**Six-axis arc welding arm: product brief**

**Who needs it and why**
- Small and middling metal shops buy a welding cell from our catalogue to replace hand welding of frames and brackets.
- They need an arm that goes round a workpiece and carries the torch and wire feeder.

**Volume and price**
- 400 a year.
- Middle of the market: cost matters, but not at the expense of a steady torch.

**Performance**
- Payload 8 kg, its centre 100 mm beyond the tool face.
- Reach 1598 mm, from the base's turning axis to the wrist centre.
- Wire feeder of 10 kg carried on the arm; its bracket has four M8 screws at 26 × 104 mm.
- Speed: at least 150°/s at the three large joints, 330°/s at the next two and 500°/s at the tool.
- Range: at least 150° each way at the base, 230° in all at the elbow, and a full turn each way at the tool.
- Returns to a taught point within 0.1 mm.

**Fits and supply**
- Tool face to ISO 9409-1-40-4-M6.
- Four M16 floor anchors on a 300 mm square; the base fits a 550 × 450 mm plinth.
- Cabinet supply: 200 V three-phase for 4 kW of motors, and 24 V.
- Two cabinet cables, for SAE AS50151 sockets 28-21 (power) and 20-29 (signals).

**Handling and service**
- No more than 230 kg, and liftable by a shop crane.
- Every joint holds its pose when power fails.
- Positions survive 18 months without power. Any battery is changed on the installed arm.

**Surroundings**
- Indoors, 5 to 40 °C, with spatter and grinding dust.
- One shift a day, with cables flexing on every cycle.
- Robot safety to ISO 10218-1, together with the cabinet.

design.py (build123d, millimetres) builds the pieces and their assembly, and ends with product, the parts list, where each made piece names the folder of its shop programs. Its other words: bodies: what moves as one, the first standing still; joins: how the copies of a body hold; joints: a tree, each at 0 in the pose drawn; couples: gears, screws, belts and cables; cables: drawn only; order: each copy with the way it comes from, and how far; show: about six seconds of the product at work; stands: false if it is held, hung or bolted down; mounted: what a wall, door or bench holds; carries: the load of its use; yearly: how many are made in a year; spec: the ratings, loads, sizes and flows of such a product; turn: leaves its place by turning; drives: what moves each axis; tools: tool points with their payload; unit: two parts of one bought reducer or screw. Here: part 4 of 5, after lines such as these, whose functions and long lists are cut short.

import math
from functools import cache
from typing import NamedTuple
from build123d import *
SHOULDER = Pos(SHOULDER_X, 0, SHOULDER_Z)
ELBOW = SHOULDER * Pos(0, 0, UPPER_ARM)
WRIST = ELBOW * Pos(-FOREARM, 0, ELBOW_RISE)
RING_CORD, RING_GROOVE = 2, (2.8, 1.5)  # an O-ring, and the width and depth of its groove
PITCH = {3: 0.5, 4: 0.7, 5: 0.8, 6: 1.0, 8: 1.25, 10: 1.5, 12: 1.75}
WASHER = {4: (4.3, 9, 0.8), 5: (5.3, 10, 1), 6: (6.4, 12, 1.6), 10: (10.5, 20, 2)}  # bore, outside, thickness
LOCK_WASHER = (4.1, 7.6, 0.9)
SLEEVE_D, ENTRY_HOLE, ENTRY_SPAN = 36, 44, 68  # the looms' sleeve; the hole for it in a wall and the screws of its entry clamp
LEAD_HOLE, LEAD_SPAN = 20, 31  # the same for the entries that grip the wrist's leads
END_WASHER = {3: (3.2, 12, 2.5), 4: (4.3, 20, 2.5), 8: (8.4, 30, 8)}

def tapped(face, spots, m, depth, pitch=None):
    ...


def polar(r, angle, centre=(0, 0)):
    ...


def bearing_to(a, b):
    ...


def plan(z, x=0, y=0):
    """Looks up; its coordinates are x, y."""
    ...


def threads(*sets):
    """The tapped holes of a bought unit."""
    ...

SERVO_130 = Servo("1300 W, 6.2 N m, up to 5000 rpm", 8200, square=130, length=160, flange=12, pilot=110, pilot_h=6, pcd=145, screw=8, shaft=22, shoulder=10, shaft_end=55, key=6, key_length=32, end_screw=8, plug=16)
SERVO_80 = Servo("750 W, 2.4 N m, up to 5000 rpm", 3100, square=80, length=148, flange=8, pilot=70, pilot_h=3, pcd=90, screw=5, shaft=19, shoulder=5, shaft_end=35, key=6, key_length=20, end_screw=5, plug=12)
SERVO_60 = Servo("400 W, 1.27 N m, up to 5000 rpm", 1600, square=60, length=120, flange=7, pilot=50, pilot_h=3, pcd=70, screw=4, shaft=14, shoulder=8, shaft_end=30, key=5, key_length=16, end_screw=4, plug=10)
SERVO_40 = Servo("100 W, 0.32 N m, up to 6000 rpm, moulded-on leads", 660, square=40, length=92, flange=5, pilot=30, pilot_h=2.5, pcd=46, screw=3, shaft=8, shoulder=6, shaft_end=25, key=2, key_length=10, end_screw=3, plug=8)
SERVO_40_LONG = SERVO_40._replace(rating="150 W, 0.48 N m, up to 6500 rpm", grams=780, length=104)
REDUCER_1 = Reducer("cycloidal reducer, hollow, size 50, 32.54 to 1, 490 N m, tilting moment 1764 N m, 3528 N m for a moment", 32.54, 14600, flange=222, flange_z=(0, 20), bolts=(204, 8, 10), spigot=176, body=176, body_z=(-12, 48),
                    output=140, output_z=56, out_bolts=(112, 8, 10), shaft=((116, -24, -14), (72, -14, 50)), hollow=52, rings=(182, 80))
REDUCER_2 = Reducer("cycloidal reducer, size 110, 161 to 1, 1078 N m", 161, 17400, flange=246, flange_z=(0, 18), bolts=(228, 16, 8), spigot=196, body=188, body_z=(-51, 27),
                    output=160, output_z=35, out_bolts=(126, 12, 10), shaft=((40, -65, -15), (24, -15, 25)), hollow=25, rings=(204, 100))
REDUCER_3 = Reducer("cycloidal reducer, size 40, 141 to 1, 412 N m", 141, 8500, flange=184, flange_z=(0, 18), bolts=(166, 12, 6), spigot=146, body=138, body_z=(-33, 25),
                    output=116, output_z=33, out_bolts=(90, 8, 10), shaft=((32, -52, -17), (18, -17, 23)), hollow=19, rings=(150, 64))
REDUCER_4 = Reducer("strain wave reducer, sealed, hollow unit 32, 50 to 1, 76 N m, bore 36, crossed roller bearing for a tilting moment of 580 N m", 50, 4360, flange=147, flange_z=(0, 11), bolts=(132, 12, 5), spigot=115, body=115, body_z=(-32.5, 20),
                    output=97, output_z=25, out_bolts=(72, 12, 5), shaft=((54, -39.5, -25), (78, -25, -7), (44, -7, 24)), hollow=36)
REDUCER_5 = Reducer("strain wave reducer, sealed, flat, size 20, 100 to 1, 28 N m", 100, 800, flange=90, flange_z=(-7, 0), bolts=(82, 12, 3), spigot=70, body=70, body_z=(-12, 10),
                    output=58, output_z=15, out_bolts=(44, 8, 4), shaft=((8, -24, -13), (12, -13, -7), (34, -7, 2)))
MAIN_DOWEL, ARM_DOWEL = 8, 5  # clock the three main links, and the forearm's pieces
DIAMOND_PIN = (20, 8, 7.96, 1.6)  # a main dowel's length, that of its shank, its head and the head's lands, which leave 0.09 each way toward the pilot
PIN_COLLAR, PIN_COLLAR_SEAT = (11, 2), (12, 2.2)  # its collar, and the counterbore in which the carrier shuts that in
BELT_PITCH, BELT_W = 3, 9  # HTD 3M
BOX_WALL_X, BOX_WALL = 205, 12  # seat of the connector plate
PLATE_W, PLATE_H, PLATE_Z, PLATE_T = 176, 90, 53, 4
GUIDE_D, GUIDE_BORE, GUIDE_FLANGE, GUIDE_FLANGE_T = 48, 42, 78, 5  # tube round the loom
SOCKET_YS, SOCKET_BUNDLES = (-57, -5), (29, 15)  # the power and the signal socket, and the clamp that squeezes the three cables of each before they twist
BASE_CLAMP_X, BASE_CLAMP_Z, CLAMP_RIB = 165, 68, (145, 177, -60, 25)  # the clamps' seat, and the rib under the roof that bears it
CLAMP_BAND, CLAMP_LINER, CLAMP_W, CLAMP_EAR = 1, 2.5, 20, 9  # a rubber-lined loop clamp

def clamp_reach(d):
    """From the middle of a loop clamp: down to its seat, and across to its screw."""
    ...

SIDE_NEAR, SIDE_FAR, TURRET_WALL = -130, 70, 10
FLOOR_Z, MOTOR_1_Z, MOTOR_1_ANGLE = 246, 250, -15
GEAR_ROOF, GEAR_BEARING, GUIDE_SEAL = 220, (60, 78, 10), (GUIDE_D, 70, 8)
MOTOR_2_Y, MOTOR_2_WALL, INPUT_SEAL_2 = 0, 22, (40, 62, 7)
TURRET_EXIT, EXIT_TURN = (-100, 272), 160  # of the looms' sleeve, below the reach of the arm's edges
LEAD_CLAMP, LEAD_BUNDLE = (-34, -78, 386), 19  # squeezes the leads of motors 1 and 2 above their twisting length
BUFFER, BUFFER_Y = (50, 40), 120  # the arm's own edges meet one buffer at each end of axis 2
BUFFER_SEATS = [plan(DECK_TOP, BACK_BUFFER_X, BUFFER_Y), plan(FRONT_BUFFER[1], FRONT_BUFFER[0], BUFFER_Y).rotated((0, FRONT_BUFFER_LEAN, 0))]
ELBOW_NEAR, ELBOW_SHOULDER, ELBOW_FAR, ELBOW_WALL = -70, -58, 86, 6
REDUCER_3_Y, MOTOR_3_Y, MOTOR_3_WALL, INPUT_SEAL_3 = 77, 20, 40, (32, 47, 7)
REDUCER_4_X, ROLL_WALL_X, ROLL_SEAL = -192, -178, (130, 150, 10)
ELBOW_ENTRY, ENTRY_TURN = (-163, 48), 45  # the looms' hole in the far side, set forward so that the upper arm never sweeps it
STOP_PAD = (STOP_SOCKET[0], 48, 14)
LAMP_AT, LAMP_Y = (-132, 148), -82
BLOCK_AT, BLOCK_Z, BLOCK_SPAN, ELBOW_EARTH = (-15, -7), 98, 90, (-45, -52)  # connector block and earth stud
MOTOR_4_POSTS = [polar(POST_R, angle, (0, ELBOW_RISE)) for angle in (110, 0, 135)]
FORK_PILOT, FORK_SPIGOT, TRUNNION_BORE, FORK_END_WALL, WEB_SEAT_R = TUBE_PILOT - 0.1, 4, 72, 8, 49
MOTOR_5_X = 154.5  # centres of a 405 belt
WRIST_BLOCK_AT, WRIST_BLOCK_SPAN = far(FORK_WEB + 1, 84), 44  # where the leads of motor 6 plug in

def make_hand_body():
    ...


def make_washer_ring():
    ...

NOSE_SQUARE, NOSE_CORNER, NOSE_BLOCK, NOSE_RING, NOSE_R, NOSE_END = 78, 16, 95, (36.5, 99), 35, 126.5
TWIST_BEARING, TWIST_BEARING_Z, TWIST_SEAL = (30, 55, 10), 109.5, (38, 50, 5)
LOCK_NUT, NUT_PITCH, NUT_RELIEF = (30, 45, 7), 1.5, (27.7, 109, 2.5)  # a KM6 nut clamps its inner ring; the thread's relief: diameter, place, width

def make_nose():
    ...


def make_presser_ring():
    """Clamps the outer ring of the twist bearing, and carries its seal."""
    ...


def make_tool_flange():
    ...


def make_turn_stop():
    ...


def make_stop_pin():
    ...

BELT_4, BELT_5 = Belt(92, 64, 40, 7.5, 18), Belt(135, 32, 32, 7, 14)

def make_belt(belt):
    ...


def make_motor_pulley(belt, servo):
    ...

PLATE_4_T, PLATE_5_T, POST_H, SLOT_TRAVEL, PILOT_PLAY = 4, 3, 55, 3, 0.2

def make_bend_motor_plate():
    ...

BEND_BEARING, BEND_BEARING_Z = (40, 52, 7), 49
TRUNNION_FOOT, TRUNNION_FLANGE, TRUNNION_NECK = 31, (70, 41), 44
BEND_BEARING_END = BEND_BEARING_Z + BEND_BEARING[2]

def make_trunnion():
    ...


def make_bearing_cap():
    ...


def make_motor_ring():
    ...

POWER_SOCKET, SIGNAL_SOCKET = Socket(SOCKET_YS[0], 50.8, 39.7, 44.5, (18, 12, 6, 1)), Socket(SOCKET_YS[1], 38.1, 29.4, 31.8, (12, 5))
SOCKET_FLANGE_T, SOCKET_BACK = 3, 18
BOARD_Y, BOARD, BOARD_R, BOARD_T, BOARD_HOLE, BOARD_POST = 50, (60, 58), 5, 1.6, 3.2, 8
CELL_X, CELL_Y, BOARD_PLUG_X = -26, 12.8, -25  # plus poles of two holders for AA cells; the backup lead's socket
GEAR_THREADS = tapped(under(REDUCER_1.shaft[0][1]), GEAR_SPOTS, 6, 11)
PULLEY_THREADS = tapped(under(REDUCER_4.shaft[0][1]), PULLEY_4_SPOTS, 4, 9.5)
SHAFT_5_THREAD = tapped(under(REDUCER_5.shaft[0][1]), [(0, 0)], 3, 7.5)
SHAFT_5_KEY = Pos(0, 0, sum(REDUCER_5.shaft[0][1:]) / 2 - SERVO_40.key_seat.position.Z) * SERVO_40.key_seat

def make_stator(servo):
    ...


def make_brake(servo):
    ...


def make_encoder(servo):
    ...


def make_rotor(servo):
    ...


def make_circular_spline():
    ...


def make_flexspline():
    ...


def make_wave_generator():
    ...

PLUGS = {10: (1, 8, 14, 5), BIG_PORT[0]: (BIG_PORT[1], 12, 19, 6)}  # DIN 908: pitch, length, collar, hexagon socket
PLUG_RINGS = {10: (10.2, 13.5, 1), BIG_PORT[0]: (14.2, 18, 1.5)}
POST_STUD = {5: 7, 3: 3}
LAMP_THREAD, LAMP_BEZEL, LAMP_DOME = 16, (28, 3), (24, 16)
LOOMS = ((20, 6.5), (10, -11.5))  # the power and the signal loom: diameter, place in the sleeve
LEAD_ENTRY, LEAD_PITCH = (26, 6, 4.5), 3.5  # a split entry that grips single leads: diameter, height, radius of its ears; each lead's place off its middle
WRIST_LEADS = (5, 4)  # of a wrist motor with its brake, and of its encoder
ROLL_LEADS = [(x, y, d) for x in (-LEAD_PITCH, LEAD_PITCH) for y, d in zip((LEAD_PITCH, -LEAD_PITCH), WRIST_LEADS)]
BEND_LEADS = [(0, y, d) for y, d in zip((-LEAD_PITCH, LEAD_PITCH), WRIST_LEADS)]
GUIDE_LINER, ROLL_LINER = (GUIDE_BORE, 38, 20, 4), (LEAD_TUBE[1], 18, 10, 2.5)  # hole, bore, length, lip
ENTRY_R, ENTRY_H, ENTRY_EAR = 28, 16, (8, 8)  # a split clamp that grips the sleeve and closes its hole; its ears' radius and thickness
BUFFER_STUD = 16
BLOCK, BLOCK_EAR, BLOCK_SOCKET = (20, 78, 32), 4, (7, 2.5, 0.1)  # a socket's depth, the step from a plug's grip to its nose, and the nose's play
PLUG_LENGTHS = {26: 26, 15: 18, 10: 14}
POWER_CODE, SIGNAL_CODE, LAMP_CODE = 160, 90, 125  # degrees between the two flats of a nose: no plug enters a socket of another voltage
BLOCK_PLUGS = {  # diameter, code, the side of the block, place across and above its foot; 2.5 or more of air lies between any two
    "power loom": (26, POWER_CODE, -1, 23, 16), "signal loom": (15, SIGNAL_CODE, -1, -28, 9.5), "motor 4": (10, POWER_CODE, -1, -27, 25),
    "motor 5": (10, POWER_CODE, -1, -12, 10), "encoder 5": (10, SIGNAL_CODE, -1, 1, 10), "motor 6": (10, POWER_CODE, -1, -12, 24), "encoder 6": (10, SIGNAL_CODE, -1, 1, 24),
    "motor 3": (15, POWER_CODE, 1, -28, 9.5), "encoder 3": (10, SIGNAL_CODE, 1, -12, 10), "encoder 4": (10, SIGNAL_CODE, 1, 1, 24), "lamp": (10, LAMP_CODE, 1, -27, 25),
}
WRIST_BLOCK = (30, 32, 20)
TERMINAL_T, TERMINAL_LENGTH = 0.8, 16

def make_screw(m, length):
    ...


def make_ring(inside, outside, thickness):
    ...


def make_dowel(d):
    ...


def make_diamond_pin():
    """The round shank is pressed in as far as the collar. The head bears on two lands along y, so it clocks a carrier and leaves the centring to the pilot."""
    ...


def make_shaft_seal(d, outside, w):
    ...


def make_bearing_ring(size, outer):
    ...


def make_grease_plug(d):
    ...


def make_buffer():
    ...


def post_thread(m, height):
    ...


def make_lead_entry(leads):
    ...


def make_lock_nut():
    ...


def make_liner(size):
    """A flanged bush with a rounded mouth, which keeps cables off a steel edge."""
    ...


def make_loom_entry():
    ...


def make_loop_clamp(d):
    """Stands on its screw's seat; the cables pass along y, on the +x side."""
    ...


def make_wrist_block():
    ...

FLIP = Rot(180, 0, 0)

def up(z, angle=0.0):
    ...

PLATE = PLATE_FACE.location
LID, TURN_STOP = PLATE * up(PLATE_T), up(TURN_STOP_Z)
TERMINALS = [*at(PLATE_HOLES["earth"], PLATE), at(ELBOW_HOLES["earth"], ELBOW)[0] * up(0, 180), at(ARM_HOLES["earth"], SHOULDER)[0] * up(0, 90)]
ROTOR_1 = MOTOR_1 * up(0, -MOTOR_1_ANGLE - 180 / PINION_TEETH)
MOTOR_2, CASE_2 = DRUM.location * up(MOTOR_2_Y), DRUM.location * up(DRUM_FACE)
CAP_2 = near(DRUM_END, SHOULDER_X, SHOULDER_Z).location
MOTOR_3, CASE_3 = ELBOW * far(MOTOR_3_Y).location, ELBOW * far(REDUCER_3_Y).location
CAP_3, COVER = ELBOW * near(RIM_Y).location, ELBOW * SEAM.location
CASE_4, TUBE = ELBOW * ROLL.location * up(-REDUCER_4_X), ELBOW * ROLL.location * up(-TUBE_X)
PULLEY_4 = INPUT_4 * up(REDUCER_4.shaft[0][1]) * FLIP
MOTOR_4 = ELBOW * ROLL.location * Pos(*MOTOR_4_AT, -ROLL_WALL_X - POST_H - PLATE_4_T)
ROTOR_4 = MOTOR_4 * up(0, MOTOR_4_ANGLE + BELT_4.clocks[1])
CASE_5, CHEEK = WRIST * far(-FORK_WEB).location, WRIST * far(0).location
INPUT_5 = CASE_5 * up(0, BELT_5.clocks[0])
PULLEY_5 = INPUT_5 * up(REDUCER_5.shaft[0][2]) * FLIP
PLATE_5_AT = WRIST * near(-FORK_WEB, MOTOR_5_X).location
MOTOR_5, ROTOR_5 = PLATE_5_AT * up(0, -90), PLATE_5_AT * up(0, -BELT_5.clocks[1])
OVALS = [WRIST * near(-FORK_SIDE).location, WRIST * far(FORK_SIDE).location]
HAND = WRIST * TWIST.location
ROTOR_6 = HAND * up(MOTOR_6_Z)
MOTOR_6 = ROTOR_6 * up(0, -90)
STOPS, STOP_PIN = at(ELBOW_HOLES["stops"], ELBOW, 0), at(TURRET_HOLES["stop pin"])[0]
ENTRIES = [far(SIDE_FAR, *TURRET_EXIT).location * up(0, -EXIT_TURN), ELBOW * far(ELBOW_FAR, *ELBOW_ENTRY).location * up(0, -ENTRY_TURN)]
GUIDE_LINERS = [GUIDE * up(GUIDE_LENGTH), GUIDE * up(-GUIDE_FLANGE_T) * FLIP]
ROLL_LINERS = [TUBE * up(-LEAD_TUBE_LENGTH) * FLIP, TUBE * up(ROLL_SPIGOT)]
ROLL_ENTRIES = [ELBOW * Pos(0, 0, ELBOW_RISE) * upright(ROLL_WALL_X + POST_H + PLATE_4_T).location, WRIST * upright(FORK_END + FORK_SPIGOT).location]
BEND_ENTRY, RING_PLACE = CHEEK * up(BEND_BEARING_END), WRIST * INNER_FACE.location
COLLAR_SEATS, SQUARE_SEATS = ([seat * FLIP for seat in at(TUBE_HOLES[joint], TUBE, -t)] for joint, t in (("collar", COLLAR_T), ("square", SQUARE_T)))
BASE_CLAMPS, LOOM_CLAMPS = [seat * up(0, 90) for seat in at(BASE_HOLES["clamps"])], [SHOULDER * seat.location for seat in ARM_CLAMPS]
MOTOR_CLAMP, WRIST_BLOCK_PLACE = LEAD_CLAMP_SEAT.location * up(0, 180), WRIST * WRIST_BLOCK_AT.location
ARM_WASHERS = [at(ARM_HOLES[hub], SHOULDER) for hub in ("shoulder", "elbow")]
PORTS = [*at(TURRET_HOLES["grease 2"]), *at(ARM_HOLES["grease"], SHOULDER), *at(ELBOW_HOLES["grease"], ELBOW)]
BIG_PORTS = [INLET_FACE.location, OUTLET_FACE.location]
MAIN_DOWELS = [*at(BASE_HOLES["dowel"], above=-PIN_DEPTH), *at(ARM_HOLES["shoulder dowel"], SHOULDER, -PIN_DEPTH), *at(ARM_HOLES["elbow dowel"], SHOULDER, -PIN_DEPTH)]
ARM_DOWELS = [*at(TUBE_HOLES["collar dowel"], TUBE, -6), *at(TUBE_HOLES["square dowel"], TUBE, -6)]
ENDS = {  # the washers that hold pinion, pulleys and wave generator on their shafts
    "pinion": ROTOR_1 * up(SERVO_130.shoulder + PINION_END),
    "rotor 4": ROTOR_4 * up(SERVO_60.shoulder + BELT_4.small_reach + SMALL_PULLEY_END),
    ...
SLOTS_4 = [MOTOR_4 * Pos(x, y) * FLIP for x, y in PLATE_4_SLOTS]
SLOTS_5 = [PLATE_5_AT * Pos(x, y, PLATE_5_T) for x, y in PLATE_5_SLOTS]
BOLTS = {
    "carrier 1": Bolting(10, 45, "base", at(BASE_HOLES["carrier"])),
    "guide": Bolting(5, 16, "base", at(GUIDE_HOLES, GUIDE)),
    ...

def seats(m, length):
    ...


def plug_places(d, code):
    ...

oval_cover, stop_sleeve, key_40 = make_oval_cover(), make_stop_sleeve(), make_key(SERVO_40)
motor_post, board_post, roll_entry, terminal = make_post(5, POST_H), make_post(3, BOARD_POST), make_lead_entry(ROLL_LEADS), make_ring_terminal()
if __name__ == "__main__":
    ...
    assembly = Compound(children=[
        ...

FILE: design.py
        CASE_5 * up(REDUCER_5.shaft[0][2] - BELT_5.large_reach) * make_belt(BELT_5),  # Bend belt-1
        ROTOR_5 * up(SERVO_40.shoulder) * make_motor_pulley(BELT_5, SERVO_40),  # Bend motor pulley-1
        PLATE_5_AT * make_bend_motor_plate(),  # Bend motor plate-1
        *[slot * make_ring(*WASHER[4]) for slot in SLOTS_5],  # Washer M4
        MOTOR_5 * make_stator(SERVO_40_LONG),  # Bend motor stator-1
        ROTOR_5 * make_rotor(SERVO_40_LONG),  # Bend motor rotor-1
        MOTOR_5 * make_brake(SERVO_40_LONG),  # Bend motor brake-1
        MOTOR_5 * make_encoder(SERVO_40_LONG),  # Bend motor encoder-1
        MOTOR_6 * make_stator(SERVO_40),  # Wrist motor stator-1
        ROTOR_6 * make_rotor(SERVO_40),  # Wrist motor rotor-1
        MOTOR_6 * make_brake(SERVO_40),  # Wrist motor brake-1
        MOTOR_6 * make_encoder(SERVO_40),  # Wrist motor encoder-1
        *[place * key_40 for place in (ROTOR_5 * SERVO_40.key_seat, ROTOR_6 * SERVO_40.key_seat, INPUT_5 * SHAFT_5_KEY)],  # Wrist key
        *[ENDS[shaft] * make_ring(*END_WASHER[3]) for shaft in ("rotor 5", "rotor 6", "input 5")],  # End washer M3
        CHEEK * make_trunnion(),  # Trunnion-1
        CHEEK * make_bearing_cap(),  # Bearing cap-1
        CHEEK * up(BEND_BEARING_Z) * make_bearing_ring(BEND_BEARING, True),  # Bend bearing outer ring-1
        CHEEK * up(BEND_BEARING_Z) * make_bearing_ring(BEND_BEARING, False),  # Bend bearing inner ring-1
        WRIST * make_hand_body(),  # Hand body-1
        RING_PLACE * make_washer_ring(),  # Washer ring-1
        HAND * make_motor_ring(),  # Motor ring-1
        HAND * make_circular_spline(),  # Circular spline-1
        HAND * make_flexspline(),  # Flexspline-1
        HAND * make_wave_generator(),  # Wave generator-1
        HAND * up(TWIST_BEARING_Z - LOCK_NUT[2]) * make_lock_nut(),  # Lock nut-1
        HAND * up(TWIST_BEARING_Z) * make_bearing_ring(TWIST_BEARING, True),  # Twist bearing outer ring-1
        HAND * up(TWIST_BEARING_Z) * make_bearing_ring(TWIST_BEARING, False),  # Twist bearing inner ring-1
        HAND * make_presser_ring(),  # Presser ring-1
        HAND * up(NOSE_END) * FLIP * make_shaft_seal(*TWIST_SEAL),  # Twist seal-1
        HAND * make_nose(),  # Nose-1
        HAND * make_tool_flange(),  # Tool flange-1
        *[place * stop_sleeve for place in STOPS],  # Stop sleeve
        *[place * make_ring(*STOP_PAD) for place in STOPS],  # Stop pad
        *[place * roll_entry for place in ROLL_ENTRIES],  # Roll lead entry
        BEND_ENTRY * make_lead_entry(BEND_LEADS),  # Bend lead entry-1
        STOP_PIN * make_stop_pin(),  # Stop pin-1
        TURN_STOP * make_turn_stop(),  # Turn stop-1
        *[seat.location * make_buffer() for seat in BUFFER_SEATS],  # Shoulder buffer
        *[place * make_loom_entry() for place in ENTRIES],  # Loom entry
        BASE_CLAMPS[0] * make_loop_clamp(SOCKET_BUNDLES[0]),  # Power clamp-1
        BASE_CLAMPS[1] * make_loop_clamp(SOCKET_BUNDLES[1]),  # Signal clamp-1
        *[place * make_loop_clamp(SLEEVE_D) for place in LOOM_CLAMPS],  # Loom clamp
        MOTOR_CLAMP * make_loop_clamp(LEAD_BUNDLE),  # Lead clamp-1
        *[place * make_liner(GUIDE_LINER) for place in GUIDE_LINERS],  # Guide liner
        *[place * make_liner(ROLL_LINER) for place in ROLL_LINERS],  # Roll liner
        WRIST_BLOCK_PLACE * make_wrist_block(),  # Wrist connector-1
        *[port * make_ring(*PLUG_RINGS[10]) for port in PORTS],  # Sealing ring
        *[port * up(PLUG_RINGS[10][2]) * make_grease_plug(10) for port in PORTS],  # Grease plug
        *[port * make_ring(*PLUG_RINGS[14]) for port in BIG_PORTS],  # Large sealing ring
        *[port * up(PLUG_RINGS[14][2]) * make_grease_plug(14) for port in BIG_PORTS],  # Large grease plug
        *[place * make_diamond_pin() for place in MAIN_DOWELS],  # Main dowel
        *[place * make_dowel(ARM_DOWEL) for place in ARM_DOWELS],  # Forearm dowel
        *[seat * make_screw(3, 6) for seat in seats(3, 6)],  # Screw M3x6
        *[seat * make_screw(3, 8) for seat in seats(3, 8)],  # Screw M3x8
        *[seat * make_screw(3, 10) for seat in seats(3, 10)],  # Screw M3x10
        *[seat * make_screw(3, 12) for seat in seats(3, 12)],  # Screw M3x12
        *[seat * make_screw(3, 25) for seat in seats(3, 25)],  # Screw M3x25
        *[seat * make_screw(4, 6) for seat in seats(4, 6)],  # Screw M4x6
        *[seat * make_screw(4, 8) for seat in seats(4, 8)],  # Screw M4x8
        *[seat * make_screw(4, 10) for seat in seats(4, 10)],  # Screw M4x10
        *[seat * make_screw(4, 12) for seat in seats(4, 12)],  # Screw M4x12
        *[seat * make_screw(4, 16) for seat in seats(4, 16)],  # Screw M4x16
        *[seat * make_screw(4, 20) for seat in seats(4, 20)],  # Screw M4x20
        *[seat * make_screw(5, 12) for seat in seats(5, 12)],  # Screw M5x12
        *[seat * make_screw(5, 16) for seat in seats(5, 16)],  # Screw M5x16
        *[seat * make_screw(5, 20) for seat in seats(5, 20)],  # Screw M5x20
        *[seat * make_screw(5, 25) for seat in seats(5, 25)],  # Screw M5x25
        *[seat * make_screw(5, 30) for seat in seats(5, 30)],  # Screw M5x30
        *[seat * make_screw(6, 12) for seat in seats(6, 12)],  # Screw M6x12
        *[seat * make_screw(6, 25) for seat in seats(6, 25)],  # Screw M6x25
        *[seat * make_screw(6, 30) for seat in seats(6, 30)],  # Screw M6x30
        *[seat * make_screw(8, 25) for seat in seats(8, 25)],  # Screw M8x25
        *[seat * make_screw(8, 30) for seat in seats(8, 30)],  # Screw M8x30
        *[seat * make_screw(8, 45) for seat in seats(8, 45)],  # Screw M8x45
        *[seat * make_screw(10, 35) for seat in seats(10, 35)],  # Screw M10x35
        *[seat * make_screw(10, 40) for seat in seats(10, 40)],  # Screw M10x40
        *[seat * make_screw(10, 45) for seat in seats(10, 45)],  # Screw M10x45
    ])


# ================================================================ The product
IRON, CAST, BAR, STEEL, SHEET = "cast iron", "aluminium A356", "aluminium 6061-T6", "steel C45", "steel DC01"
PLATE_STEEL, DUCTILE_STEEL, TOUGH_STEEL = "mild steel S235", "structural steel S355", "alloy steel 42CrMo4"
GREY, WHITE = "dark grey paint", "white paint"

# The aluminium castings are heat treated to T6 before they are machined; no step is listed for it
MADE = {
    "Base": (IRON, GREY), "Turret": (IRON, GREY), "Hood": (CAST, GREY), "Shoulder cap": (CAST, GREY),
    "Upper arm": (CAST, WHITE), "Elbow housing": (CAST, WHITE), "Elbow cap": (CAST, WHITE), "Elbow cover": (CAST, WHITE),
    "Forearm tube": (CAST, WHITE), "Wrist fork": (CAST, WHITE), "Oval cover": (CAST, WHITE), "Hand body": (CAST, WHITE),
    "Nose": (BAR, WHITE), "Presser ring": (BAR, WHITE), "Tool flange": (STEEL, WHITE), "Roll shaft": (STEEL, "blackened steel"),
    "Centre gear": (TOUGH_STEEL, "bright steel"), "Pinion": (TOUGH_STEEL, "bright steel"),
    "Guide tube": (STEEL, "blackened steel"), "Lead tube": (STEEL, "blackened steel"), "Trunnion": (STEEL, "blackened steel"), "Washer ring": (STEEL, "blackened steel"),
    "Bearing cap": (BAR, "aluminium"), "Motor ring": (BAR, "aluminium"), "Roll pulley": (BAR, "aluminium"), "Bend pulley": (BAR, "aluminium"),
    "Connector plate": (PLATE_STEEL, "zinc steel"), "Battery lid": (PLATE_STEEL, "zinc steel"), "Roll motor plate": (PLATE_STEEL, "zinc steel"), "Bend motor plate": (SHEET, "zinc steel"),
    "Turn stop": (DUCTILE_STEEL, "blackened steel"), "Stop pin": (TOUGH_STEEL, "blackened steel"), "Stop sleeve": (TOUGH_STEEL, "blackened steel"), "Battery board": ("FR4", "green plastic"),
}


def unit(bought, material, finish, grams, *holes, **more):
    return {"bought": bought, "material": material, "finish": finish, "grams": round(grams, 2), **({"threads": threads(*holes)} if holes else {}), **more}


def stud(d, pitch, length):
    return {"male": True, "d": d, "pitch": pitch, "from": [0, 0, 0], "to": [0, 0, -length]}


def motor_pieces(name, servo):
    bought = f"AC servo motor 200 V {servo.rating}, with shaft seal, 24 V brake and absolute encoder"
    return {
        f"{name} stator": unit(bought, "steel and copper", "black paint", 0.58 * servo.grams),
        f"{name} rotor": unit(bought, "steel", "bright steel", 0.22 * servo.grams, servo.end_hole),
        f"{name} brake": unit(bought, "steel", "blackened steel", 0.15 * servo.grams),
        f"{name} encoder": unit(bought, "PBT-GF30", "black plastic", 0.05 * servo.grams),
    }


def o_ring_piece(size):
    return {"bought": f"ORING {size}x{RING_CORD}"}


def reducer_pieces(k, reducer, finish, input_grams, *input_holes):
    rings = {f"{side} {k} O-ring": o_ring_piece(size) for side, size in zip(("Case", "Output"), reducer.rings)}
    return {
        f"Reducer {k} case": unit(reducer.name, "hardened steel", finish, 0.5 * (reducer.grams - input_grams)),
        f"Reducer {k} output": unit(reducer.name, "hardened steel", "bright steel", 0.5 * (reducer.grams - input_grams), reducer.out_holes),
        f"Reducer {k} input": unit(reducer.name, "hardened steel", "ground steel", input_grams, *input_holes),
        **rings,
    }


def bearing_pieces(name, kind, size, rating, grams):
    return {f"{name} {side} ring": unit("{} {} x {} x {}, {}".format(kind, *size, rating), "bearing steel", "ground steel", grams / 2) for side in ("outer", "inner")}


def seal_piece(size, grams, lip="nbr"):
    return unit("rotary shaft seal {} x {} x {}, type A, {}".format(*size, lip), "rubber", "black rubber", grams)


def liner_piece(size, grams):
    return unit("flanged cable bush with a rounded mouth, for a {} mm hole, bore {}, {} long".format(*size), "PA6", "black plastic", grams)


def entry_piece(leads, grams):
    sizes = ", ".join(str(d) for *_, d in leads)
    return unit(f"split cable entry with strain relief for leads of {sizes} mm, for a {LEAD_HOLE} mm hole, two M3 at {LEAD_SPAN}", "PA6", "black plastic", grams)


def clamp_piece(d, grams):
    return unit(f"loop clamp DIN 3016-1, {d} x {CLAMP_W}, zinc plated steel with a rubber liner, for M6", "steel", "zinc steel", grams)


def plug_pieces(name, d, grams):
    pitch, length, _, socket = PLUGS[d]
    return {
        f"{name}grease plug".capitalize(): {**unit(f"screw plug DIN908 M{d}x{pitch}, steel, hexagon socket {socket}", "mild steel S235", "zinc steel", grams), "threads": [stud(d, pitch, length)]},
        f"{name}sealing ring".capitalize(): unit("sealing ring DIN7603 A {} x {} x {}, copper".format(d, *PLUG_RINGS[d][1:]), "copper", "copper", grams / 15),
    }


def key_piece(servo):
    return unit(f"parallel key DIN6885 A {servo.key} x {servo.key} x {servo.key_length}, steel C45", STEEL, "bright steel", 0.0075 * servo.key**2 * servo.key_length)


def belt_pieces(name, belt, servo, grams):
    return {
        f"{name} belt": unit(f"timing belt round-tooth 3 mm, {BELT_W} wide, endless, {belt.teeth * BELT_PITCH} long, {belt.teeth} teeth", "rubber", "black rubber", 0.06 * belt.teeth),
        f"{name} motor pulley": unit(f"timing pulley HTD 3M, {belt.small} teeth, {BELT_W} mm belt, bore {servo.shaft} with keyway", "aluminium 6061", "aluminium", grams),
    }


def post_piece(m, height, grams):
    return {**unit(f"male-female hexagon standoff M{m} x {height} + {POST_STUD[m]}, steel", "steel", "zinc steel", grams), "threads": [stud(m, PITCH[m], POST_STUD[m]), *threads(post_thread(m, height))]}


def copies(name, *numbers):
    return [f"{name}-{k}" for k in numbers]


def ones(*names):
    return [f"{name}-1" for name in names]


def bolts(joint):
    m, length = BOLTS[joint][:2]
    before = sum(len(b.seats) for b in list(BOLTS.values())[: list(BOLTS).index(joint)] if b[:2] == (m, length))
    return copies(f"Screw M{m}x{length}", *range(before + 1, before + 1 + len(BOLTS[joint].seats)))


def motor(name, k=1, parts=("stator", "brake", "encoder")):
    return [f"{name} motor {part}-{k}" for part in parts]


def point(frame, x=0, y=0, z=0):
    return [round(v, 3) for v in (frame * Pos(x, y, z)).position]


def heading(frame, x=0, y=0, z=1):
    return [round(v, 5) + 0.0 for v in (frame * Pos(x, y, z)).position - frame.position]


def hinge(name, on, moves, frame, reach=None):
    return {"name": name, "type": "hinge", "on": on, "moves": moves, "at": point(frame), "axis": heading(frame), **({"range": reach} if reach else {})}


def put(names, frame, travel, way=(0, 0, 1)):
    """One step: these copies come in against a direction of the frame."""
    return {"put": names, "from": heading(frame, *way), "travel": travel}


def fasten(joint):
    return put(bolts(joint), BOLTS[joint].seats[0], BOLTS[joint].length + 2)


def fasten_beside(joint, washers):
    """The forearm's washers and screws are laid in from the side. A straight bit then reaches the eight of the collar, and a ball-ended one the four at the fork."""
    b = BOLTS[joint]
    outward = [Vector(0, seat.position.Y, seat.position.Z - TUBE.position.Z).normalized() for seat in b.seats]
    return [{"put": [copy], "path": [heading(seat, z=b.length + 2), [round(v, 3) for v in way * 60]]} for names in (washers, bolts(joint)) for copy, seat, way in zip(names, b.seats, outward)]


def lower_in(names, back):
    """What stands on the posts of motor 4 comes down through the elbow's opening, and then forward."""
    return [{"put": [copy], "path": [[back, 0, 0], [0, -10 - y, 0], [0, 0, 150]]} for copy, (y, _) in zip(names, MOTOR_4_POSTS)]


def group(name, *steps):
    return {"group": name, "steps": list(steps)}


def grease(k):
    return put([f"Sealing ring-{k}"], PORTS[k - 1], 10), put([f"Grease plug-{k}"], PORTS[k - 1], 12)


def grease_1(k):
    return put([f"Large sealing ring-{k}"], BIG_PORTS[k - 1], 10), put([f"Large grease plug-{k}"], BIG_PORTS[k - 1], 16)


def whole_motor(name, k=1):
    return {"put": motor(name, k, ("stator", "rotor", "brake", "encoder"))}


def whole_reducer(k):
    return ones(*(f"Reducer {k} {part}" for part in ("case", "output", "input")))


def lead(d, finish, *legs):
    """A cable through points (x, y, z, heading), given leg by leg on a body and in a frame."""
    return {"d": d, "finish": finish, "through": [[body, point(frame, *p[:3]), heading(frame, *p[3])] for body, frame, points in legs for p in points]}


WORLD = Location()
PX, NX, PY, NY, PZ, NZ = (1, 0, 0), (-1, 0, 0), (0, 1, 0), (0, -1, 0), (0, 0, 1), (0, 0, -1)
POWER, SIGNAL, EARTH = "black rubber", "grey rubber", "green rubber"
CUP_SET = "strain wave gear set with a keyed hub, size 17, 50 to 1, 16 N m"
BLOCK_SET = "connector block with keyed, latching plugs in three codes for two looms and nine leads, 250 V 15 A"
PLUG_NAMES = {
    (26, POWER_CODE): "Large plug", (15, POWER_CODE): "Middle plug", (10, POWER_CODE): "Small plug",
    (15, SIGNAL_CODE): "Middle signal plug", (10, SIGNAL_CODE): "Small signal plug", (10, LAMP_CODE): "Lamp plug",
}
WHOLE_BLOCK = ["Connector block-1", *(f"{name}-{k + 1}" for kind, name in PLUG_NAMES.items() for k in range(len(plug_places(*kind))))]
COLLAR_WASHERS, SQUARE_WASHERS = copies("Washer M5", *range(len(SLOTS_4) + 1, len(SLOTS_4 + COLLAR_SEATS) + 1)), copies("Washer M6", 1, 2, 3, 4)
WASHERS_2 = copies("Washer M10", *range(1, len(ARM_WASHERS[0]) + 1))
WASHERS_3 = copies("Washer M10", *range(len(WASHERS_2) + 1, sum(map(len, ARM_WASHERS)) + 1))
BODIES = {
    "base": ones("Base", "Guide tube", "Connector plate", "Power socket", "Signal socket", "Battery board", "Earth terminal", "Lock washer", "Guide O-ring", "Reducer 1 output", "Output 1 O-ring", "Main dowel")
    + ones("Battery lid", "Turn stop", "Power clamp", "Signal clamp", "Large sealing ring", "Large grease plug") + copies("Guide liner", 1, 2) + copies("Board post", 1, 2, 3, 4),
    "turret": ones("Turret", "Hood", "Shoulder cap", "Reducer 1 case", "Case 1 O-ring", "Gear bearing outer ring", "Guide seal", "Pilot O-ring", "Shoulder seal", "Reducer 2 case", "Case 2 O-ring")
    + ones("Stop pin", "Loom entry", "Lead clamp", "Sealing ring", "Grease plug") + motor("Main", 1) + motor("Main", 2) + copies("Shoulder buffer", 1, 2) + ["Large sealing ring-2", "Large grease plug-2"],
    "centre gear": ones("Centre gear", "Reducer 1 input", "Gear bearing inner ring"),
    "rotor 1": ones("Main motor rotor", "Main motor key", "Pinion", "End washer M8"),
    "rotor 2": ["Main motor rotor-2", "Main motor key-2", "Reducer 2 input-1"],
    "upper arm": ones("Upper arm", "Reducer 2 output", "Output 2 O-ring", "Reducer 3 output", "Output 3 O-ring")
    + WASHERS_2 + WASHERS_3 + copies("Loom clamp", 1, 2) + copies("Main dowel", 2, 3) + copies("Sealing ring", 2, 3) + copies("Grease plug", 2, 3) + ["Earth terminal-3", "Lock washer-3"],
    "elbow": ones("Elbow housing", "Elbow cap", "Elbow cover", "Servo lamp", "Reducer 3 case", "Case 3 O-ring", "Elbow seal", "Reducer 4 case", "Roll seal", "Roll belt", "Roll motor plate")
    + motor("Elbow") + motor("Roll") + copies("Motor post", 1, 2, 3) + copies("Washer M5", 1, 2, 3) + copies("Stop sleeve", 1, 2) + copies("Stop pad", 1, 2)
    + WHOLE_BLOCK + ["Earth terminal-2", "Lock washer-2", "Roll lead entry-1", "Loom entry-2", "Sealing ring-4", "Grease plug-4"],
    "rotor 3": ones("Elbow motor rotor", "Elbow motor key", "Reducer 3 input"),
    "input 4": ones("Reducer 4 input", "Roll pulley"),
    "rotor 4": ones("Roll motor rotor", "Roll motor key", "Roll motor pulley", "End washer M4"),
    "forearm": ones("Forearm tube", "Wrist fork", "Roll shaft", "Lead tube", "Reducer 4 output", "Reducer 5 case", "Bend belt", "Bend motor plate", "Bearing cap", "Bend bearing outer ring", "Wrist connector")
    + motor("Bend") + copies("Oval cover", 1, 2) + copies("Forearm dowel", 1, 2) + copies("Washer M4", 1, 2, 3, 4) + copies("Roll liner", 1, 2) + COLLAR_WASHERS + SQUARE_WASHERS + ["Roll lead entry-2"],
    "input 5": ["Reducer 5 input-1", "Bend pulley-1", "Wrist key-3", "End washer M3-3"],
    "rotor 5": ones("Bend motor rotor", "Wrist key", "Bend motor pulley", "End washer M3"),
    "hand": ones("Hand body", "Nose", "Reducer 5 output", "Trunnion", "Bend bearing inner ring", "Motor ring", "Circular spline", "Twist bearing outer ring", "Presser ring", "Twist seal", "Washer ring", "Bend lead entry") + motor("Wrist"),
    "rotor 6": ["Wrist motor rotor-1", "Wrist key-2", "Wave generator-1", "End washer M3-2"],
    "flange": ones("Tool flange", "Flexspline", "Lock nut", "Twist bearing inner ring"),
}

ORDER = [
    {"put": ["Base-1"]},
    put(["Main dowel-1"], WORLD, 70),
    group("centre gear", {"put": ["Centre gear-1"]}, put(ones("Gear bearing outer ring", "Gear bearing inner ring"), WORLD, 15)),
    group("drive 1",
          {"put": whole_reducer(1)}, put(["Case 1 O-ring-1"], WORLD, 30), put(["Output 1 O-ring-1"], WORLD, 10, NZ),
          put(["@centre gear"], WORLD, 10), fasten("gear")),
    group("turret",
          {"put": ["Turret-1"]}, put(["Guide seal-1"], WORLD, 90, NZ), put(["@drive 1"], WORLD, 80, NZ), fasten("case 1"),
          put(["Stop pin-1"], STOP_PIN, 50), put(["Shoulder buffer-1"], BUFFER_SEATS[0].location, 20), put(["Shoulder buffer-2"], BUFFER_SEATS[1].location, 20)),
    put(["@turret"], WORLD, 70), fasten("carrier 1"), put(["Turn stop-1"], WORLD, 75, PX), fasten("turn stop"),
    group("guide tube", {"put": ["Guide tube-1"]}, *(put([f"Guide liner-{k + 1}"], place, 25) for k, place in enumerate(GUIDE_LINERS))),
    put(["Guide O-ring-1"], WORLD, 90, NZ), put(["@guide tube"], WORLD, 255, NZ), fasten("guide"),
    group("connector plate",
          {"put": ["Connector plate-1"]}, put(ones("Power socket", "Signal socket"), PLATE, 25), fasten("sockets"), put(["Earth terminal-1"], PLATE, 25, NZ), put(["Lock washer-1"], PLATE, 25, NZ), fasten("earth")),
    put(["@connector plate"], PLATE, 110), fasten("plate"),
    put(["Power clamp-1"], WORLD, 80, NZ), put(["Signal clamp-1"], WORLD, 80, NZ), fasten("base clamps"), put(["Lead clamp-1"], MOTOR_CLAMP, 300), fasten("lead clamp"),
    group("motor 1",
          whole_motor("Main", 1), put(["Main motor key-1"], ROTOR_1, 10, PX), put(["Pinion-1"], ROTOR_1, 50), put(["End washer M8-1"], ROTOR_1, 10), fasten("pinion")),
    put(["Pilot O-ring-1"], WORLD, 220), put(["@motor 1"], WORLD, 280), fasten("motor 1"), *grease_1(1), *grease_1(2),
    put(["Shoulder seal-1"], CASE_2, 70),
    group("drive 2", {"put": whole_reducer(2)}, put(["Case 2 O-ring-1"], CASE_2, 70, NZ), put(["Output 2 O-ring-1"], CASE_2, 10)),
    put(["@drive 2"], CASE_2, 80), fasten("case 2"), *grease(1),
    group("motor 2", whole_motor("Main", 2), put(["Main motor key-2"], MOTOR_2, 10, PX)),
    put(["@motor 2"], MOTOR_2, 210, NZ), fasten("motor 2"), fasten("input 2"), put(["Loom entry-1"], WORLD, 80, PX), fasten("turret entry"),
    group("upper arm", {"put": ["Upper arm-1"]}, put(copies("Main dowel", 2, 3), CASE_2, 20, NZ)),
    put(["@upper arm"], CASE_2, 40), put(WASHERS_2, CASE_2, 30), fasten("carrier 2"), *grease(2),
    group("drive 3", {"put": whole_reducer(3)}, put(["Case 3 O-ring-1"], CASE_3, 60, NZ), put(["Output 3 O-ring-1"], CASE_3, 10)),
    group("motor 3", whole_motor("Elbow"), put(["Elbow motor key-1"], MOTOR_3, 10, PX)),
    group("drive 4", {"put": whole_reducer(4)}, put(["Roll pulley-1"], PULLEY_4, 10), fasten("pulley 4")),
    group("roll shaft", {"put": ["Roll shaft-1"]}, put(["Lead tube-1"], TUBE, 25, NZ), put(["Forearm dowel-1"], TUBE, 10), *(put([f"Roll liner-{k + 1}"], place, 15) for k, place in enumerate(ROLL_LINERS))),
    group("motor 4",
          whole_motor("Roll"), put(["Roll motor plate-1"], MOTOR_4, 35), fasten("motor 4"), put(["Roll lead entry-1"], MOTOR_4, 15, NZ), fasten("plate entry"), put(["Roll motor key-1"], ROTOR_4, 10, PX),
          put(["Roll motor pulley-1"], ROTOR_4, 30), put(["End washer M4-1"], ROTOR_4, 10), fasten("rotor 4")),
    group("elbow",
          {"put": ["Elbow housing-1"]}, put(["Elbow seal-1"], CASE_3, 60), put(["@drive 3"], CASE_3, 70), fasten("case 3"), *grease(4),
          put(["@motor 3"], MOTOR_3, 150, NZ), fasten("motor 3"), fasten("input 3"), put(copies("Stop pad", 1, 2), CASE_3, 20), put(copies("Stop sleeve", 1, 2), CASE_3, 45), fasten("stops"),
          put(["@drive 4"], TUBE, 100), fasten("case 4"), put(["Roll seal-1"], TUBE, 15), put(["@roll shaft"], TUBE, 100), fasten("roll shaft"),
          *lower_in(copies("Motor post", 1, 2, 3), 62), {"put": WHOLE_BLOCK, "path": [[0, 0, 15], [0, 6, 0], [0, 0, 80]]}, fasten("block"), put(["Earth terminal-2"], WORLD, 80), put(["Lock washer-2"], WORLD, 80), fasten("elbow earth"),
          {"put": ["@motor 4"], "path": [[32, 0, 0], [0, 1.5, 0], [0, 0, 130]]}, {"put": ["Roll belt-1"], "in_place": "wound"},
          *lower_in(copies("Washer M5", 1, 2, 3), 30), *lower_in(bolts("plate 4"), 30), put(["Servo lamp-1"], CAP_3, 20), put(["Loom entry-2"], CASE_3, 20), fasten("elbow entry")),
    put(["@elbow"], CASE_3, 40, NZ), put(WASHERS_3, CASE_3, 30), fasten("carrier 3"), *grease(3),
    group("motor 6",
          whole_motor("Wrist"), put(["Motor ring-1"], HAND, 30), fasten("motor 6"), put(["Wrist key-2"], ROTOR_6, 10, PX),
          put(["Wave generator-1"], HAND, 25), put(["End washer M3-2"], HAND, 10), fasten("rotor 6")),
    group("presser", {"put": ["Presser ring-1"]}, put(["Twist seal-1"], HAND, 10)),
    group("nose",
          {"put": ["Nose-1"]}, put(ones("Twist bearing outer ring", "Twist bearing inner ring"), HAND, 25), put(["@presser"], HAND, 12), fasten("presser"),
          put(["Tool flange-1"], HAND, 25), put(["Lock nut-1"], HAND, 45, NZ), put(["Flexspline-1"], HAND, 45, NZ), fasten("cup"),
          put(["Circular spline-1"], HAND, 20, NZ), put(["@motor 6"], HAND, 35, NZ), fasten("spline")),
    group("motor 5",
          whole_motor("Bend"), put(["Bend motor plate-1"], MOTOR_5, 30), fasten("motor 5"), put(["Wrist key-1"], ROTOR_5, 10, PX),
          put(["Bend motor pulley-1"], ROTOR_5, 25), put(["End washer M3-1"], ROTOR_5, 10), fasten("rotor 5")),
    group("trunnion", {"put": ["Trunnion-1"]}, put(ones("Bend bearing outer ring", "Bend bearing inner ring"), CHEEK, 15)),
    group("wrist",
          {"put": ["Wrist fork-1"]}, put(["Hand body-1"], HAND, 110), put(whole_reducer(5), CHEEK, 40, NZ), fasten("case 5"), put(["Washer ring-1"], CHEEK, 95), fasten("hand"),
          put(["@trunnion"], CHEEK, 40), fasten("trunnion"), put(["Bearing cap-1"], CHEEK, 25), fasten("bearing cap"),
          put(["Wrist connector-1"], CHEEK, 20), fasten("wrist block"),
          put(["@nose"], HAND, 110), fasten("nose"), put(["Bend lead entry-1"], CHEEK, 15), fasten("hand entry"),
          put(["Wrist key-3"], INPUT_5, 10, PX), put(["Bend pulley-1"], PULLEY_5, 15), put(["End washer M3-3"], PULLEY_5, 10), fasten("input 5"),
          put(["@motor 5"], MOTOR_5, 125), put(copies("Washer M4", 1, 2, 3, 4), MOTOR_5, 15), fasten("plate 5"), {"put": ["Bend belt-1"], "in_place": "wound"},
          put(["Forearm dowel-2"], TUBE, 10, NZ), put(["Roll lead entry-2"], TUBE, 15, NZ), fasten("fork entry")),
    put(["Forearm tube-1"], TUBE, 15), *fasten_beside("collar", COLLAR_WASHERS), put(["@wrist"], TUBE, 15), *fasten_beside("square", SQUARE_WASHERS),
    put(["Earth terminal-3"], CASE_2, 80), put(["Lock washer-3"], CASE_2, 80), fasten("arm earth"), put(copies("Loom clamp", 1, 2), CASE_2, 80), fasten("arm clamps"),
    group("battery lid", {"put": ["Battery lid-1"]}, put(copies("Board post", 1, 2, 3, 4), PLATE, 10, NZ), put(["Battery board-1"], PLATE, 20, NZ), fasten("board")),
    put(["@battery lid"], PLATE, 40), fasten("lid"),
    put(["Hood-1"], WORLD, 220), fasten("hood"), fasten("hood ears"),
    put(["Shoulder cap-1"], CAP_2, 30), fasten("cap 2"), put(["Elbow cap-1"], CAP_3, 60), fasten("cap 3"), put(["Elbow cover-1"], COVER, 50), fasten("cover"),
    put(["Oval cover-1"], OVALS[0], 25), fasten("near oval"), put(["Oval cover-2"], OVALS[1], 25), fasten("far oval"),
]

# The cabinet, which is not drawn, holds the six amplifiers, the brake relays and the two-channel stop circuit that cuts them.
# The amplifiers limit each motor's current and trip on overload; the motors shed their heat through their flanges.
# Rails: 200 V three-phase from amplifiers 1 to 6, with 25, 25, 12, 4.6, 3.8 and 2.6 A at peak; 24 V, 4 A for the six brakes and the
# lamp; 5 V, 1.2 A for the six encoders; 3.3 V, 0.3 mA from the battery board for their turn counts.
# Earth: to a stud on the connector plate, one on the upper arm and one in the elbow, and by a core of its lead to each motor's frame.
# Motors and brakes 1 and 2: a lead each from the power socket, 2.5 mm2, two pins a phase. Encoders 1 and 2: a lead each from the signal socket.
# Motors and brakes 3 to 6 and the lamp: the power loom to the connector block in the elbow, 1.25 mm2, and a lead each from there.
# Encoders 3 to 6: the signal loom to that block, and a lead each from there. The two moulded-on leads of motor 6 plug in under the far oval cover.
# Every moving length is held at both ends. Axis 1 twists 0.5 m of greased torsion cable, rated 360 degrees a metre, in the lined guide tube.
# A coil in the forearm winds with axis 4, between the entries on the plate of motor 4 and in the fork's end.
# A spiral winds with axis 5, between the wrist's connector and the entry on the trunnion.
# The harness is drawn in from the base with its plugs on, and the connector plate is screwed down, before the clamps are closed; no plug is over 26 across.
def through_axis_1(socket, y, z, place):
    """From a socket through its clamp, and up the guide tube at one place in the bundle: across it, and toward the inside of its bend."""
    (u, v), frame = place, up(0, BUNDLE_ANGLE)
    middle = BASE_CLAMP_Z - clamp_reach(SOCKET_BUNDLES[SOCKET_YS.index(socket.y)])[0]
    return (("base", WORLD, [(x, socket.y + y, middle + z, NX) for x in (BACK_X, BASE_CLAMP_X - CLAMP_W / 2)]),
            ("base", frame, [(52, u, BUNDLE_Z + v, NX), (v, u, BUNDLE_Z + 52, PZ)]),
            ("turret", frame, [(v, u, FLOOR_Z - 10, PZ)]))


def in_lead_clamp(dx, dy):
    x, y, z = LEAD_CLAMP
    return [(x + dx, y + dy, z + way * CLAMP_W / 2, PZ) for way in (-1, 1)]


def in_arm_clamp(k):
    r, reach = clamp_reach(SLEEVE_D)
    return "upper arm", LOOM_CLAMPS[k], [(reach, way * CLAMP_W / 2, r, NY) for way in (1, -1)]


def at_plug(name, leaving=True):
    """The back of a plug on the elbow's connector block."""
    d, _, side, y, z = BLOCK_PLUGS[name]
    return BLOCK_AT[0] + side * (BLOCK[0] / 2 + PLUG_LENGTHS[d]), BLOCK_AT[1] + y, BLOCK_Z + z, (side if leaving else -side, 0, 0)


def through_axis_4(plug, i, k):
    """From the connector block through the entry on the plate of motor 4, and through a coil of two turns in the forearm tube, to the entry in the fork."""
    y, z = i * LEAD_PITCH, k * LEAD_PITCH
    start, climb = bearing_to((0, 0), (-y, z)), (COIL_Z[1] - COIL_Z[0]) / (3 * math.pi)
    coil = [(*polar(COIL_R, start + 90 * (n + 1)), COIL_Z[0] + climb * n * math.pi / 2, (*polar(COIL_R, start + 90 * (n + 2)), climb)) for n in range(7)]
    return (("elbow", ELBOW, [at_plug(plug)]), ("elbow", ROLL_ENTRIES[0], [(z, -y, LEAD_ENTRY[1], NZ)]), ("elbow", TUBE, [(-y, z, 0, PZ)]),
            ("forearm", TUBE, coil), ("forearm", ROLL_ENTRIES[1], [(z, -y, height, NZ) for height in (LEAD_ENTRY[1], -FORK_END_WALL - 1)]))


def round_axis_5(y, z):
    """From the wrist's connector once round the bend axis, and through the entry on the trunnion."""
    rise = y - BEND_BEARING_END - LEAD_ENTRY[1]
    spiral = [(30, y - 4, 24 + z, (-1, 0.1, 0.5)), (-16, y - 1, 29, (-1, 0, -0.55)), (-26, y, -16, (0.55, 0, -0.83)), (rise, y, z - 34, PX), (rise + 17, y, z - 17, PZ), (rise, y, z, NX)]
    return (("forearm", WRIST, [(BLOCK_X - WRIST_BLOCK[0] / 2, BLOCK_Y, 2.4 * z, NX), *spiral]),
            ("hand", WRIST, [(0, BEND_BEARING_END + LEAD_ENTRY[1], z, NY), (0, TRUNNION_FOOT, z, NY)]))


BACK_X, COIL_R, COIL_Z = BOX_WALL_X - SOCKET_BACK, 26, (62, 198)
BUNDLE_ANGLE, BUNDLE_Z = -17, 23  # where the six cables meet in the base
BLOCK_X, BLOCK_Y = WRIST_BLOCK_AT.origin.X, WRIST_BLOCK_AT.origin.Y + 13
POWER_EXIT, SIGNAL_EXIT = ((TURRET_EXIT[0], SIDE_FAR, TURRET_EXIT[1] + off, PY) for _, off in LOOMS)
POWER_ENTRY, SIGNAL_ENTRY = ((ELBOW_ENTRY[0], ELBOW_FAR, ELBOW_ENTRY[1] + off, NY) for _, off in LOOMS)
CABLES = [
    lead(LOOMS[0][0], POWER, *through_axis_1(POWER_SOCKET, 0, -5.2, (-2, -7.6)),  # power loom, to the sleeve
         ("turret", WORLD, [(-24, 1, 275, (-0.7, 0.1, 0.7)), (-60, 13, 292, (-0.85, 0.4, 0.05)), (-89, 35, 285, (-0.5, 0.7, -0.3)), POWER_EXIT])),
    lead(LOOMS[1][0], SIGNAL, *through_axis_1(SIGNAL_SOCKET, 0, -3.2, (12.3, -2.5)),  # signal loom, to the sleeve
         ("turret", WORLD, [(-9, 15, 267, (-0.5, 0.1, 0.5)), (-87, 41, 266, (-0.6, 0.5, -0.2)), SIGNAL_EXIT])),
    lead(SLEEVE_D, POWER,  # both looms in their sleeve, from the turret to the elbow
         ("turret", WORLD, [*((TURRET_EXIT[0], y, TURRET_EXIT[1], PY) for y in (SIDE_FAR, SIDE_FAR + ENTRY_H)), (-93, 275, 207, (-0.27, 0.8, -0.54)), (-223, 414, 177, (-0.85, 0.43, 0.29)),
                            (-342, 425, 269, (-0.55, -0.29, 0.83)), (-366, 319, 399, (0.29, -0.8, 0.52))]),
         ("upper arm", SHOULDER, [(-3, 172, 40, (0.87, -0.14, 0.49))]), in_arm_clamp(0),
         ("upper arm", SHOULDER, [(126, 156, 345, PZ)]), in_arm_clamp(1),
         ("upper arm", ELBOW, [(70, 217, 16, (0.24, 0.49, 0.82))]),
         ("elbow", ELBOW, [(90, 421, 162, (-0.42, 0.88, 0.27)), (-34, 514, 179, (-0.97, 0.18, -0.1)), (-174, 475, 144, (-0.69, -0.65, -0.32)),
                           (-208, 270, 61, (0.33, -0.9, -0.28)), *((ELBOW_ENTRY[0], y, ELBOW_ENTRY[1], NY) for y in (ELBOW_FAR + ENTRY_H, ELBOW_FAR))])),
    lead(LOOMS[0][0], POWER, ("elbow", ELBOW, [POWER_ENTRY, (-150, 41, 65, (0.45, -0.7, 0.4)), (-97, 14, 100, (0.75, 0.05, 0.45)), at_plug("power loom", False)])),  # power loom, from the sleeve
    lead(LOOMS[1][0], SIGNAL, ("elbow", ELBOW, [SIGNAL_ENTRY, (-126, 31, 61, (0.7, -0.7, 0.5)), (-99, 3, 82, (0.6, -0.6, 0.4)), at_plug("signal loom", False)])),  # signal loom, from the sleeve
    lead(10, POWER, *through_axis_1(POWER_SOCKET, 5, 8.9, (-0.3, 8.8)),  # motor and brake 1
         ("turret", WORLD, [*in_lead_clamp(5.1, -0.4), (1.5, -75, 427, PX), (31, -70, 396, NZ), (31, -70, 362, NZ), (31, -38, 330, PY)])),
    lead(6, SIGNAL, *through_axis_1(SIGNAL_SOCKET, -3, 4.2, (6.6, 13.2)),  # encoder 1
         ("turret", WORLD, [*in_lead_clamp(1.8, 6.8), (-16, -50, 420, (0.7, 0.7, 0)), (41.5, -28, 394, PX)])),
    lead(10, POWER, *through_axis_1(POWER_SOCKET, -5, 8.9, (-10.8, 6.2)),  # motor and brake 2
         ("turret", WORLD, [*in_lead_clamp(-4.6, -2.2), (-79, -80, 448, NX)])),
    lead(6, SIGNAL, *through_axis_1(SIGNAL_SOCKET, 3, 4.2, (8.5, 5.5)),  # encoder 2
         ("turret", WORLD, [*in_lead_clamp(-4.1, 5.7), (-36, -86, 440, (-0.3, -0.9, 0.4)), (-60, -104, 448, NX), (-78, -124, 450, NY), (-97, -144, 450, NX)])),
    lead(3, SIGNAL,  # battery board to the encoders' backup line, with a loop that lets the lid come out by 200
         ("base", WORLD, [(BOX_WALL_X - 13, BOARD_Y + BOARD_PLUG_X, PLATE_Z, NX), (95, 64, 58, NX), (72, 41, 62, NY), (95, 18, 64, PX), (BACK_X, SIGNAL_SOCKET.y + 13, PLATE_Z - 5, PX)])),
    lead(3, EARTH,  # earth
         ("base", WORLD, [(BOX_WALL_X - 2.2, -12, 29, PY), (188, 0, 29, NX), (170, -22, 30, NY), (BACK_X, POWER_SOCKET.y + 16, 45, PX)])),
    lead(3, EARTH,  # earth of the upper arm, from the sleeve where it is clamped
         ("upper arm", TERMINALS[2], [(TERMINAL_LENGTH, 0, 2.2, PX)]), ("upper arm", LOOM_CLAMPS[1], [(clamp_reach(SLEEVE_D)[1] - 19, -CLAMP_W / 2, 18, PY)])),
    lead(3, EARTH,  # earth of the elbow, from the power loom's plug
         ("elbow", TERMINALS[1], [(TERMINAL_LENGTH, 0, 2.2, PX)]), ("elbow", ELBOW, [(-77, -36, 95, (0, 0.7, -0.4)), (-64, -14, 96, (0.4, 0.9, 0.5)), (-51, 7, 106, (0.9, 0.3, 0.2))])),
    lead(8, POWER,  # motor and brake 3
         ("elbow", ELBOW, [at_plug("motor 3"), (42, -40, 91, (0.5, -0.2, -0.9)), (46, -54, 7.5, NZ)])),
    lead(5, SIGNAL,  # encoder 3
         ("elbow", ELBOW, [at_plug("encoder 3"), (40, -32, 70, (0.4, -0.3, -0.8)), (59, -64, 29, (-0.1, -0.8, -0.4)), (57, -105, 3, (-0.6, -0.8, -0.3)), (40.8, -113, 0, NX)])),
    lead(6, POWER,  # motor and brake 4
         ("elbow", ELBOW, [at_plug("motor 4"), (-59, -29, 134, (-0.7, 0.5, 1.1)), (-59, 5.8, 162, PY)])),
    lead(4, SIGNAL,  # encoder 4
         ("elbow", ELBOW, [at_plug("encoder 4"), (28, 9, 125, (0.2, 1, 0.2)), (14, 32, 131, (-1.1, 0.2, 0.2)), (-11, 19.6, 157, PZ)])),
    lead(3, POWER,  # servo lamp
         ("elbow", ELBOW, [at_plug("lamp"), (22, -43, 126, (0.3, -0.9, 0.3)), (-15, -66, 133, (-1, 0, 0.1)), (-104, -50, 145, (-0.9, 0, 0.1)), (LAMP_AT[0], LAMP_Y + LAMP_THREAD, LAMP_AT[1], NY)])),
    lead(WRIST_LEADS[0], POWER, *through_axis_4("motor 5", -1, -1),  # motor and brake 5
         ("forearm", WRIST, [(MOTOR_5_X + 5, 4, -24, NX)])),
    lead(WRIST_LEADS[1], SIGNAL, *through_axis_4("encoder 5", 1, -1),  # encoder 5
         ("forearm", WRIST, [(174, 33, -18, (-0.5, 0.85, 0)), (MOTOR_5_X + 4, 45.6, -18.4, NX)])),
    lead(WRIST_LEADS[0], POWER, *through_axis_4("motor 6", -1, 1),  # motor and brake 6, to the wrist's connector
         ("forearm", WRIST, [(172, 12, 31, NX), (130, 46, 26, (-0.5, 0.8, -0.3)), (BLOCK_X + WRIST_BLOCK[0] / 2, BLOCK_Y, 8, NX)])),
    lead(WRIST_LEADS[1], SIGNAL, *through_axis_4("encoder 6", 1, 1),  # encoder 6, to the wrist's connector
         ("forearm", WRIST, [(182, 22, 26, (-0.8, 0.6, 0.1)), (160, 50, 26, (-0.5, 0.85, -0.1)), (132, 64, 4, (-0.7, 0, -0.7)), (BLOCK_X + WRIST_BLOCK[0] / 2, BLOCK_Y, -8, NX)])),
    lead(WRIST_LEADS[0], POWER, *round_axis_5(81, LEAD_PITCH), ("hand", WRIST, [(1, 6, 14, (-0.5, -0.7, 0.6)), (-13, 0, 20, NX)])),  # moulded-on lead of motor and brake 6
    lead(WRIST_LEADS[1], SIGNAL, *round_axis_5(76, -LEAD_PITCH), ("hand", WRIST, [(6, 16, 1, (0.6, -0.8, 0.5)), (18.8, 0, 22.6, PZ)])),  # moulded-on lead of encoder 6
]

RATIO_1, RATIO_4, RATIO_5, RATIO_6 = REDUCER_1.ratio, REDUCER_4.ratio, REDUCER_5.ratio, 50

product = {
    "name": "Arc welding robot",
    "yearly": 400,
    "pieces": {
        **{name: {"folder": name.lower().replace(" ", "_"), "material": material, "finish": finish} for name, (material, finish) in MADE.items()},

        **motor_pieces("Main motor", SERVO_130), **motor_pieces("Elbow motor", SERVO_80), **motor_pieces("Roll motor", SERVO_60), **motor_pieces("Bend motor", SERVO_40_LONG), **motor_pieces("Wrist motor", SERVO_40),
        "Main motor key": key_piece(SERVO_130), "Elbow motor key": key_piece(SERVO_80), "Roll motor key": key_piece(SERVO_60), "Wrist key": key_piece(SERVO_40),
        **reducer_pieces(1, REDUCER_1, "blackened steel", 1300, GEAR_THREADS), **reducer_pieces(2, REDUCER_2, WHITE, 440), **reducer_pieces(3, REDUCER_3, WHITE, 200),
        **reducer_pieces(4, REDUCER_4, "blackened steel", 400, PULLEY_THREADS), **reducer_pieces(5, REDUCER_5, "bright steel", 72, SHAFT_5_THREAD),
        "Circular spline": unit(CUP_SET, "ductile iron", "blackened steel", 62), "Flexspline": unit(CUP_SET, "alloy steel", "bright steel", 38), "Wave generator": unit(CUP_SET, "bearing steel", "ground steel", 75),
        **belt_pieces("Roll", BELT_4, SERVO_60, 42), **belt_pieces("Bend", BELT_5, SERVO_40, 24),
        **bearing_pieces("Gear bearing", "deep groove ball bearing 6812,", GEAR_BEARING, "11.4 kN", 103),
        **bearing_pieces("Bend bearing", "sealed ball bearing 6808,", BEND_BEARING, "4.5 kN", 33),
        **bearing_pieces("Twist bearing", "crossed roller bearing", TWIST_BEARING, "8.36 kN", 120),
        "Guide seal": seal_piece(GUIDE_SEAL, 24), "Shoulder seal": seal_piece(INPUT_SEAL_2, 18, "fkm"), "Elbow seal": seal_piece(INPUT_SEAL_3, 10, "fkm"), "Roll seal": seal_piece(ROLL_SEAL, 58), "Twist seal": seal_piece(TWIST_SEAL, 8),
        "Motor post": post_piece(5, POST_H, 23), "Board post": post_piece(3, BOARD_POST, 1.5),
        "Power socket": unit("panel socket SAE AS50151 28-21, 37 pins, 250 V 13 A a pin, leads potted, motors and brakes", "aluminium", "nickel", 110),
        "Signal socket": unit("panel socket SAE AS50151 20-29, 17 pins, leads potted, encoders", "aluminium", "nickel", 50),
        "Connector block": unit(BLOCK_SET, "PA6", "grey plastic", 70), **{name: unit(BLOCK_SET, "PA6", "black plastic", 0.0016 * d**2 * PLUG_LENGTHS[d]) for (d, _), name in PLUG_NAMES.items()},
        "Wrist connector": unit("connector block with two keyed plugs of 10 mm, coded for power and for signal, and cord grips, 250 V 5 A", "PA6", "grey plastic", 18),
        "Earth terminal": unit("ring terminal M4, 2.5 mm2", "copper", "tin", 1.5),
        "Servo lamp": {**unit("dome signal lamp M20 x 1.5, LED, 24 V 0.5 W, yellow", "PC", "#f5e800 plastic", 16), "threads": [stud(20, 1.5, LAMP_THREAD)]},
        "Roll lead entry": entry_piece(ROLL_LEADS, 5), "Bend lead entry": entry_piece(BEND_LEADS, 5),
        "Lock nut": unit(f"slotted bearing lock nut KM6, DIN 981, M{LOCK_NUT[0]} x {NUT_PITCH}", "steel", "bright steel", 42, tapped(plan(LOCK_NUT[2]), [(0, 0)], LOCK_NUT[0], LOCK_NUT[2], NUT_PITCH)),
        "Loom entry": unit(f"split cable entry with strain relief for a {SLEEVE_D} mm sleeve, two M5 at {ENTRY_SPAN}", "PA6", "black plastic", 32),
        "Power clamp": clamp_piece(SOCKET_BUNDLES[0], 33), "Signal clamp": clamp_piece(SOCKET_BUNDLES[1], 22),
        "Loom clamp": clamp_piece(SLEEVE_D, 38), "Lead clamp": clamp_piece(LEAD_BUNDLE, 25), "Guide liner": liner_piece(GUIDE_LINER, 8), "Roll liner": liner_piece(ROLL_LINER, 2),
        "Guide O-ring": o_ring_piece(GUIDE_D), "Pilot O-ring": o_ring_piece(SERVO_130.pilot),
        "Lock washer": unit("spring lock washer M4, DIN 127 B, {} x {} x {}".format(*LOCK_WASHER), "spring steel", "zinc steel", 0.2),
        "Stop pad": unit("urethane bumper ring {} x {} x {}".format(*STOP_PAD), "TPU", "black rubber", 24),
        "Shoulder buffer": {**unit("urethane buffer {} x {} with an M10 stud, 90 Shore A".format(*BUFFER), "TPU", "black rubber", 120), "threads": [stud(10, PITCH[10], BUFFER_STUD)]},
        **plug_pieces("", 10, 7.3), **plug_pieces("large ", 14, 18),
        "Main dowel": unit("diamond locating pin {0} m6 x {1}, collar {5} x {6}, head {3} with two lands of {4}, hardened and ground".format(MAIN_DOWEL, *DIAMOND_PIN, *PIN_COLLAR), "hardened steel", "ground steel", 6),
        "Forearm dowel": {"bought": "ISO2338 5x12"},
        **{f"Washer M{m}": {"bought": f"ISO7089 M{m}"} for m in WASHER},
        **{f"End washer M{m}": unit("shaft end washer M{}, {} x {} x {}".format(m, *size), "steel", "zinc steel", 0.006 * size[1] ** 2 * size[2]) for m, size in END_WASHER.items()},
        # Screws are class 12.9. They and the lock nut are set with locking compound, which also seals those that reach grease; it is not drawn
        # On the washers of forearm and hand they are tightened to 4.5 kN (M4), 7 kN (M5) and 10 kN (M6), which presses the aluminium with 130 MPa at most.
        **{f"Screw M{b.m}x{b.length}": {"bought": f"ISO4762 M{b.m}x{b.length}", "finish": "blackened steel" if b[:2] in ((4, 16), (5, 25)) else "zinc steel"} for b in BOLTS.values()},
    },
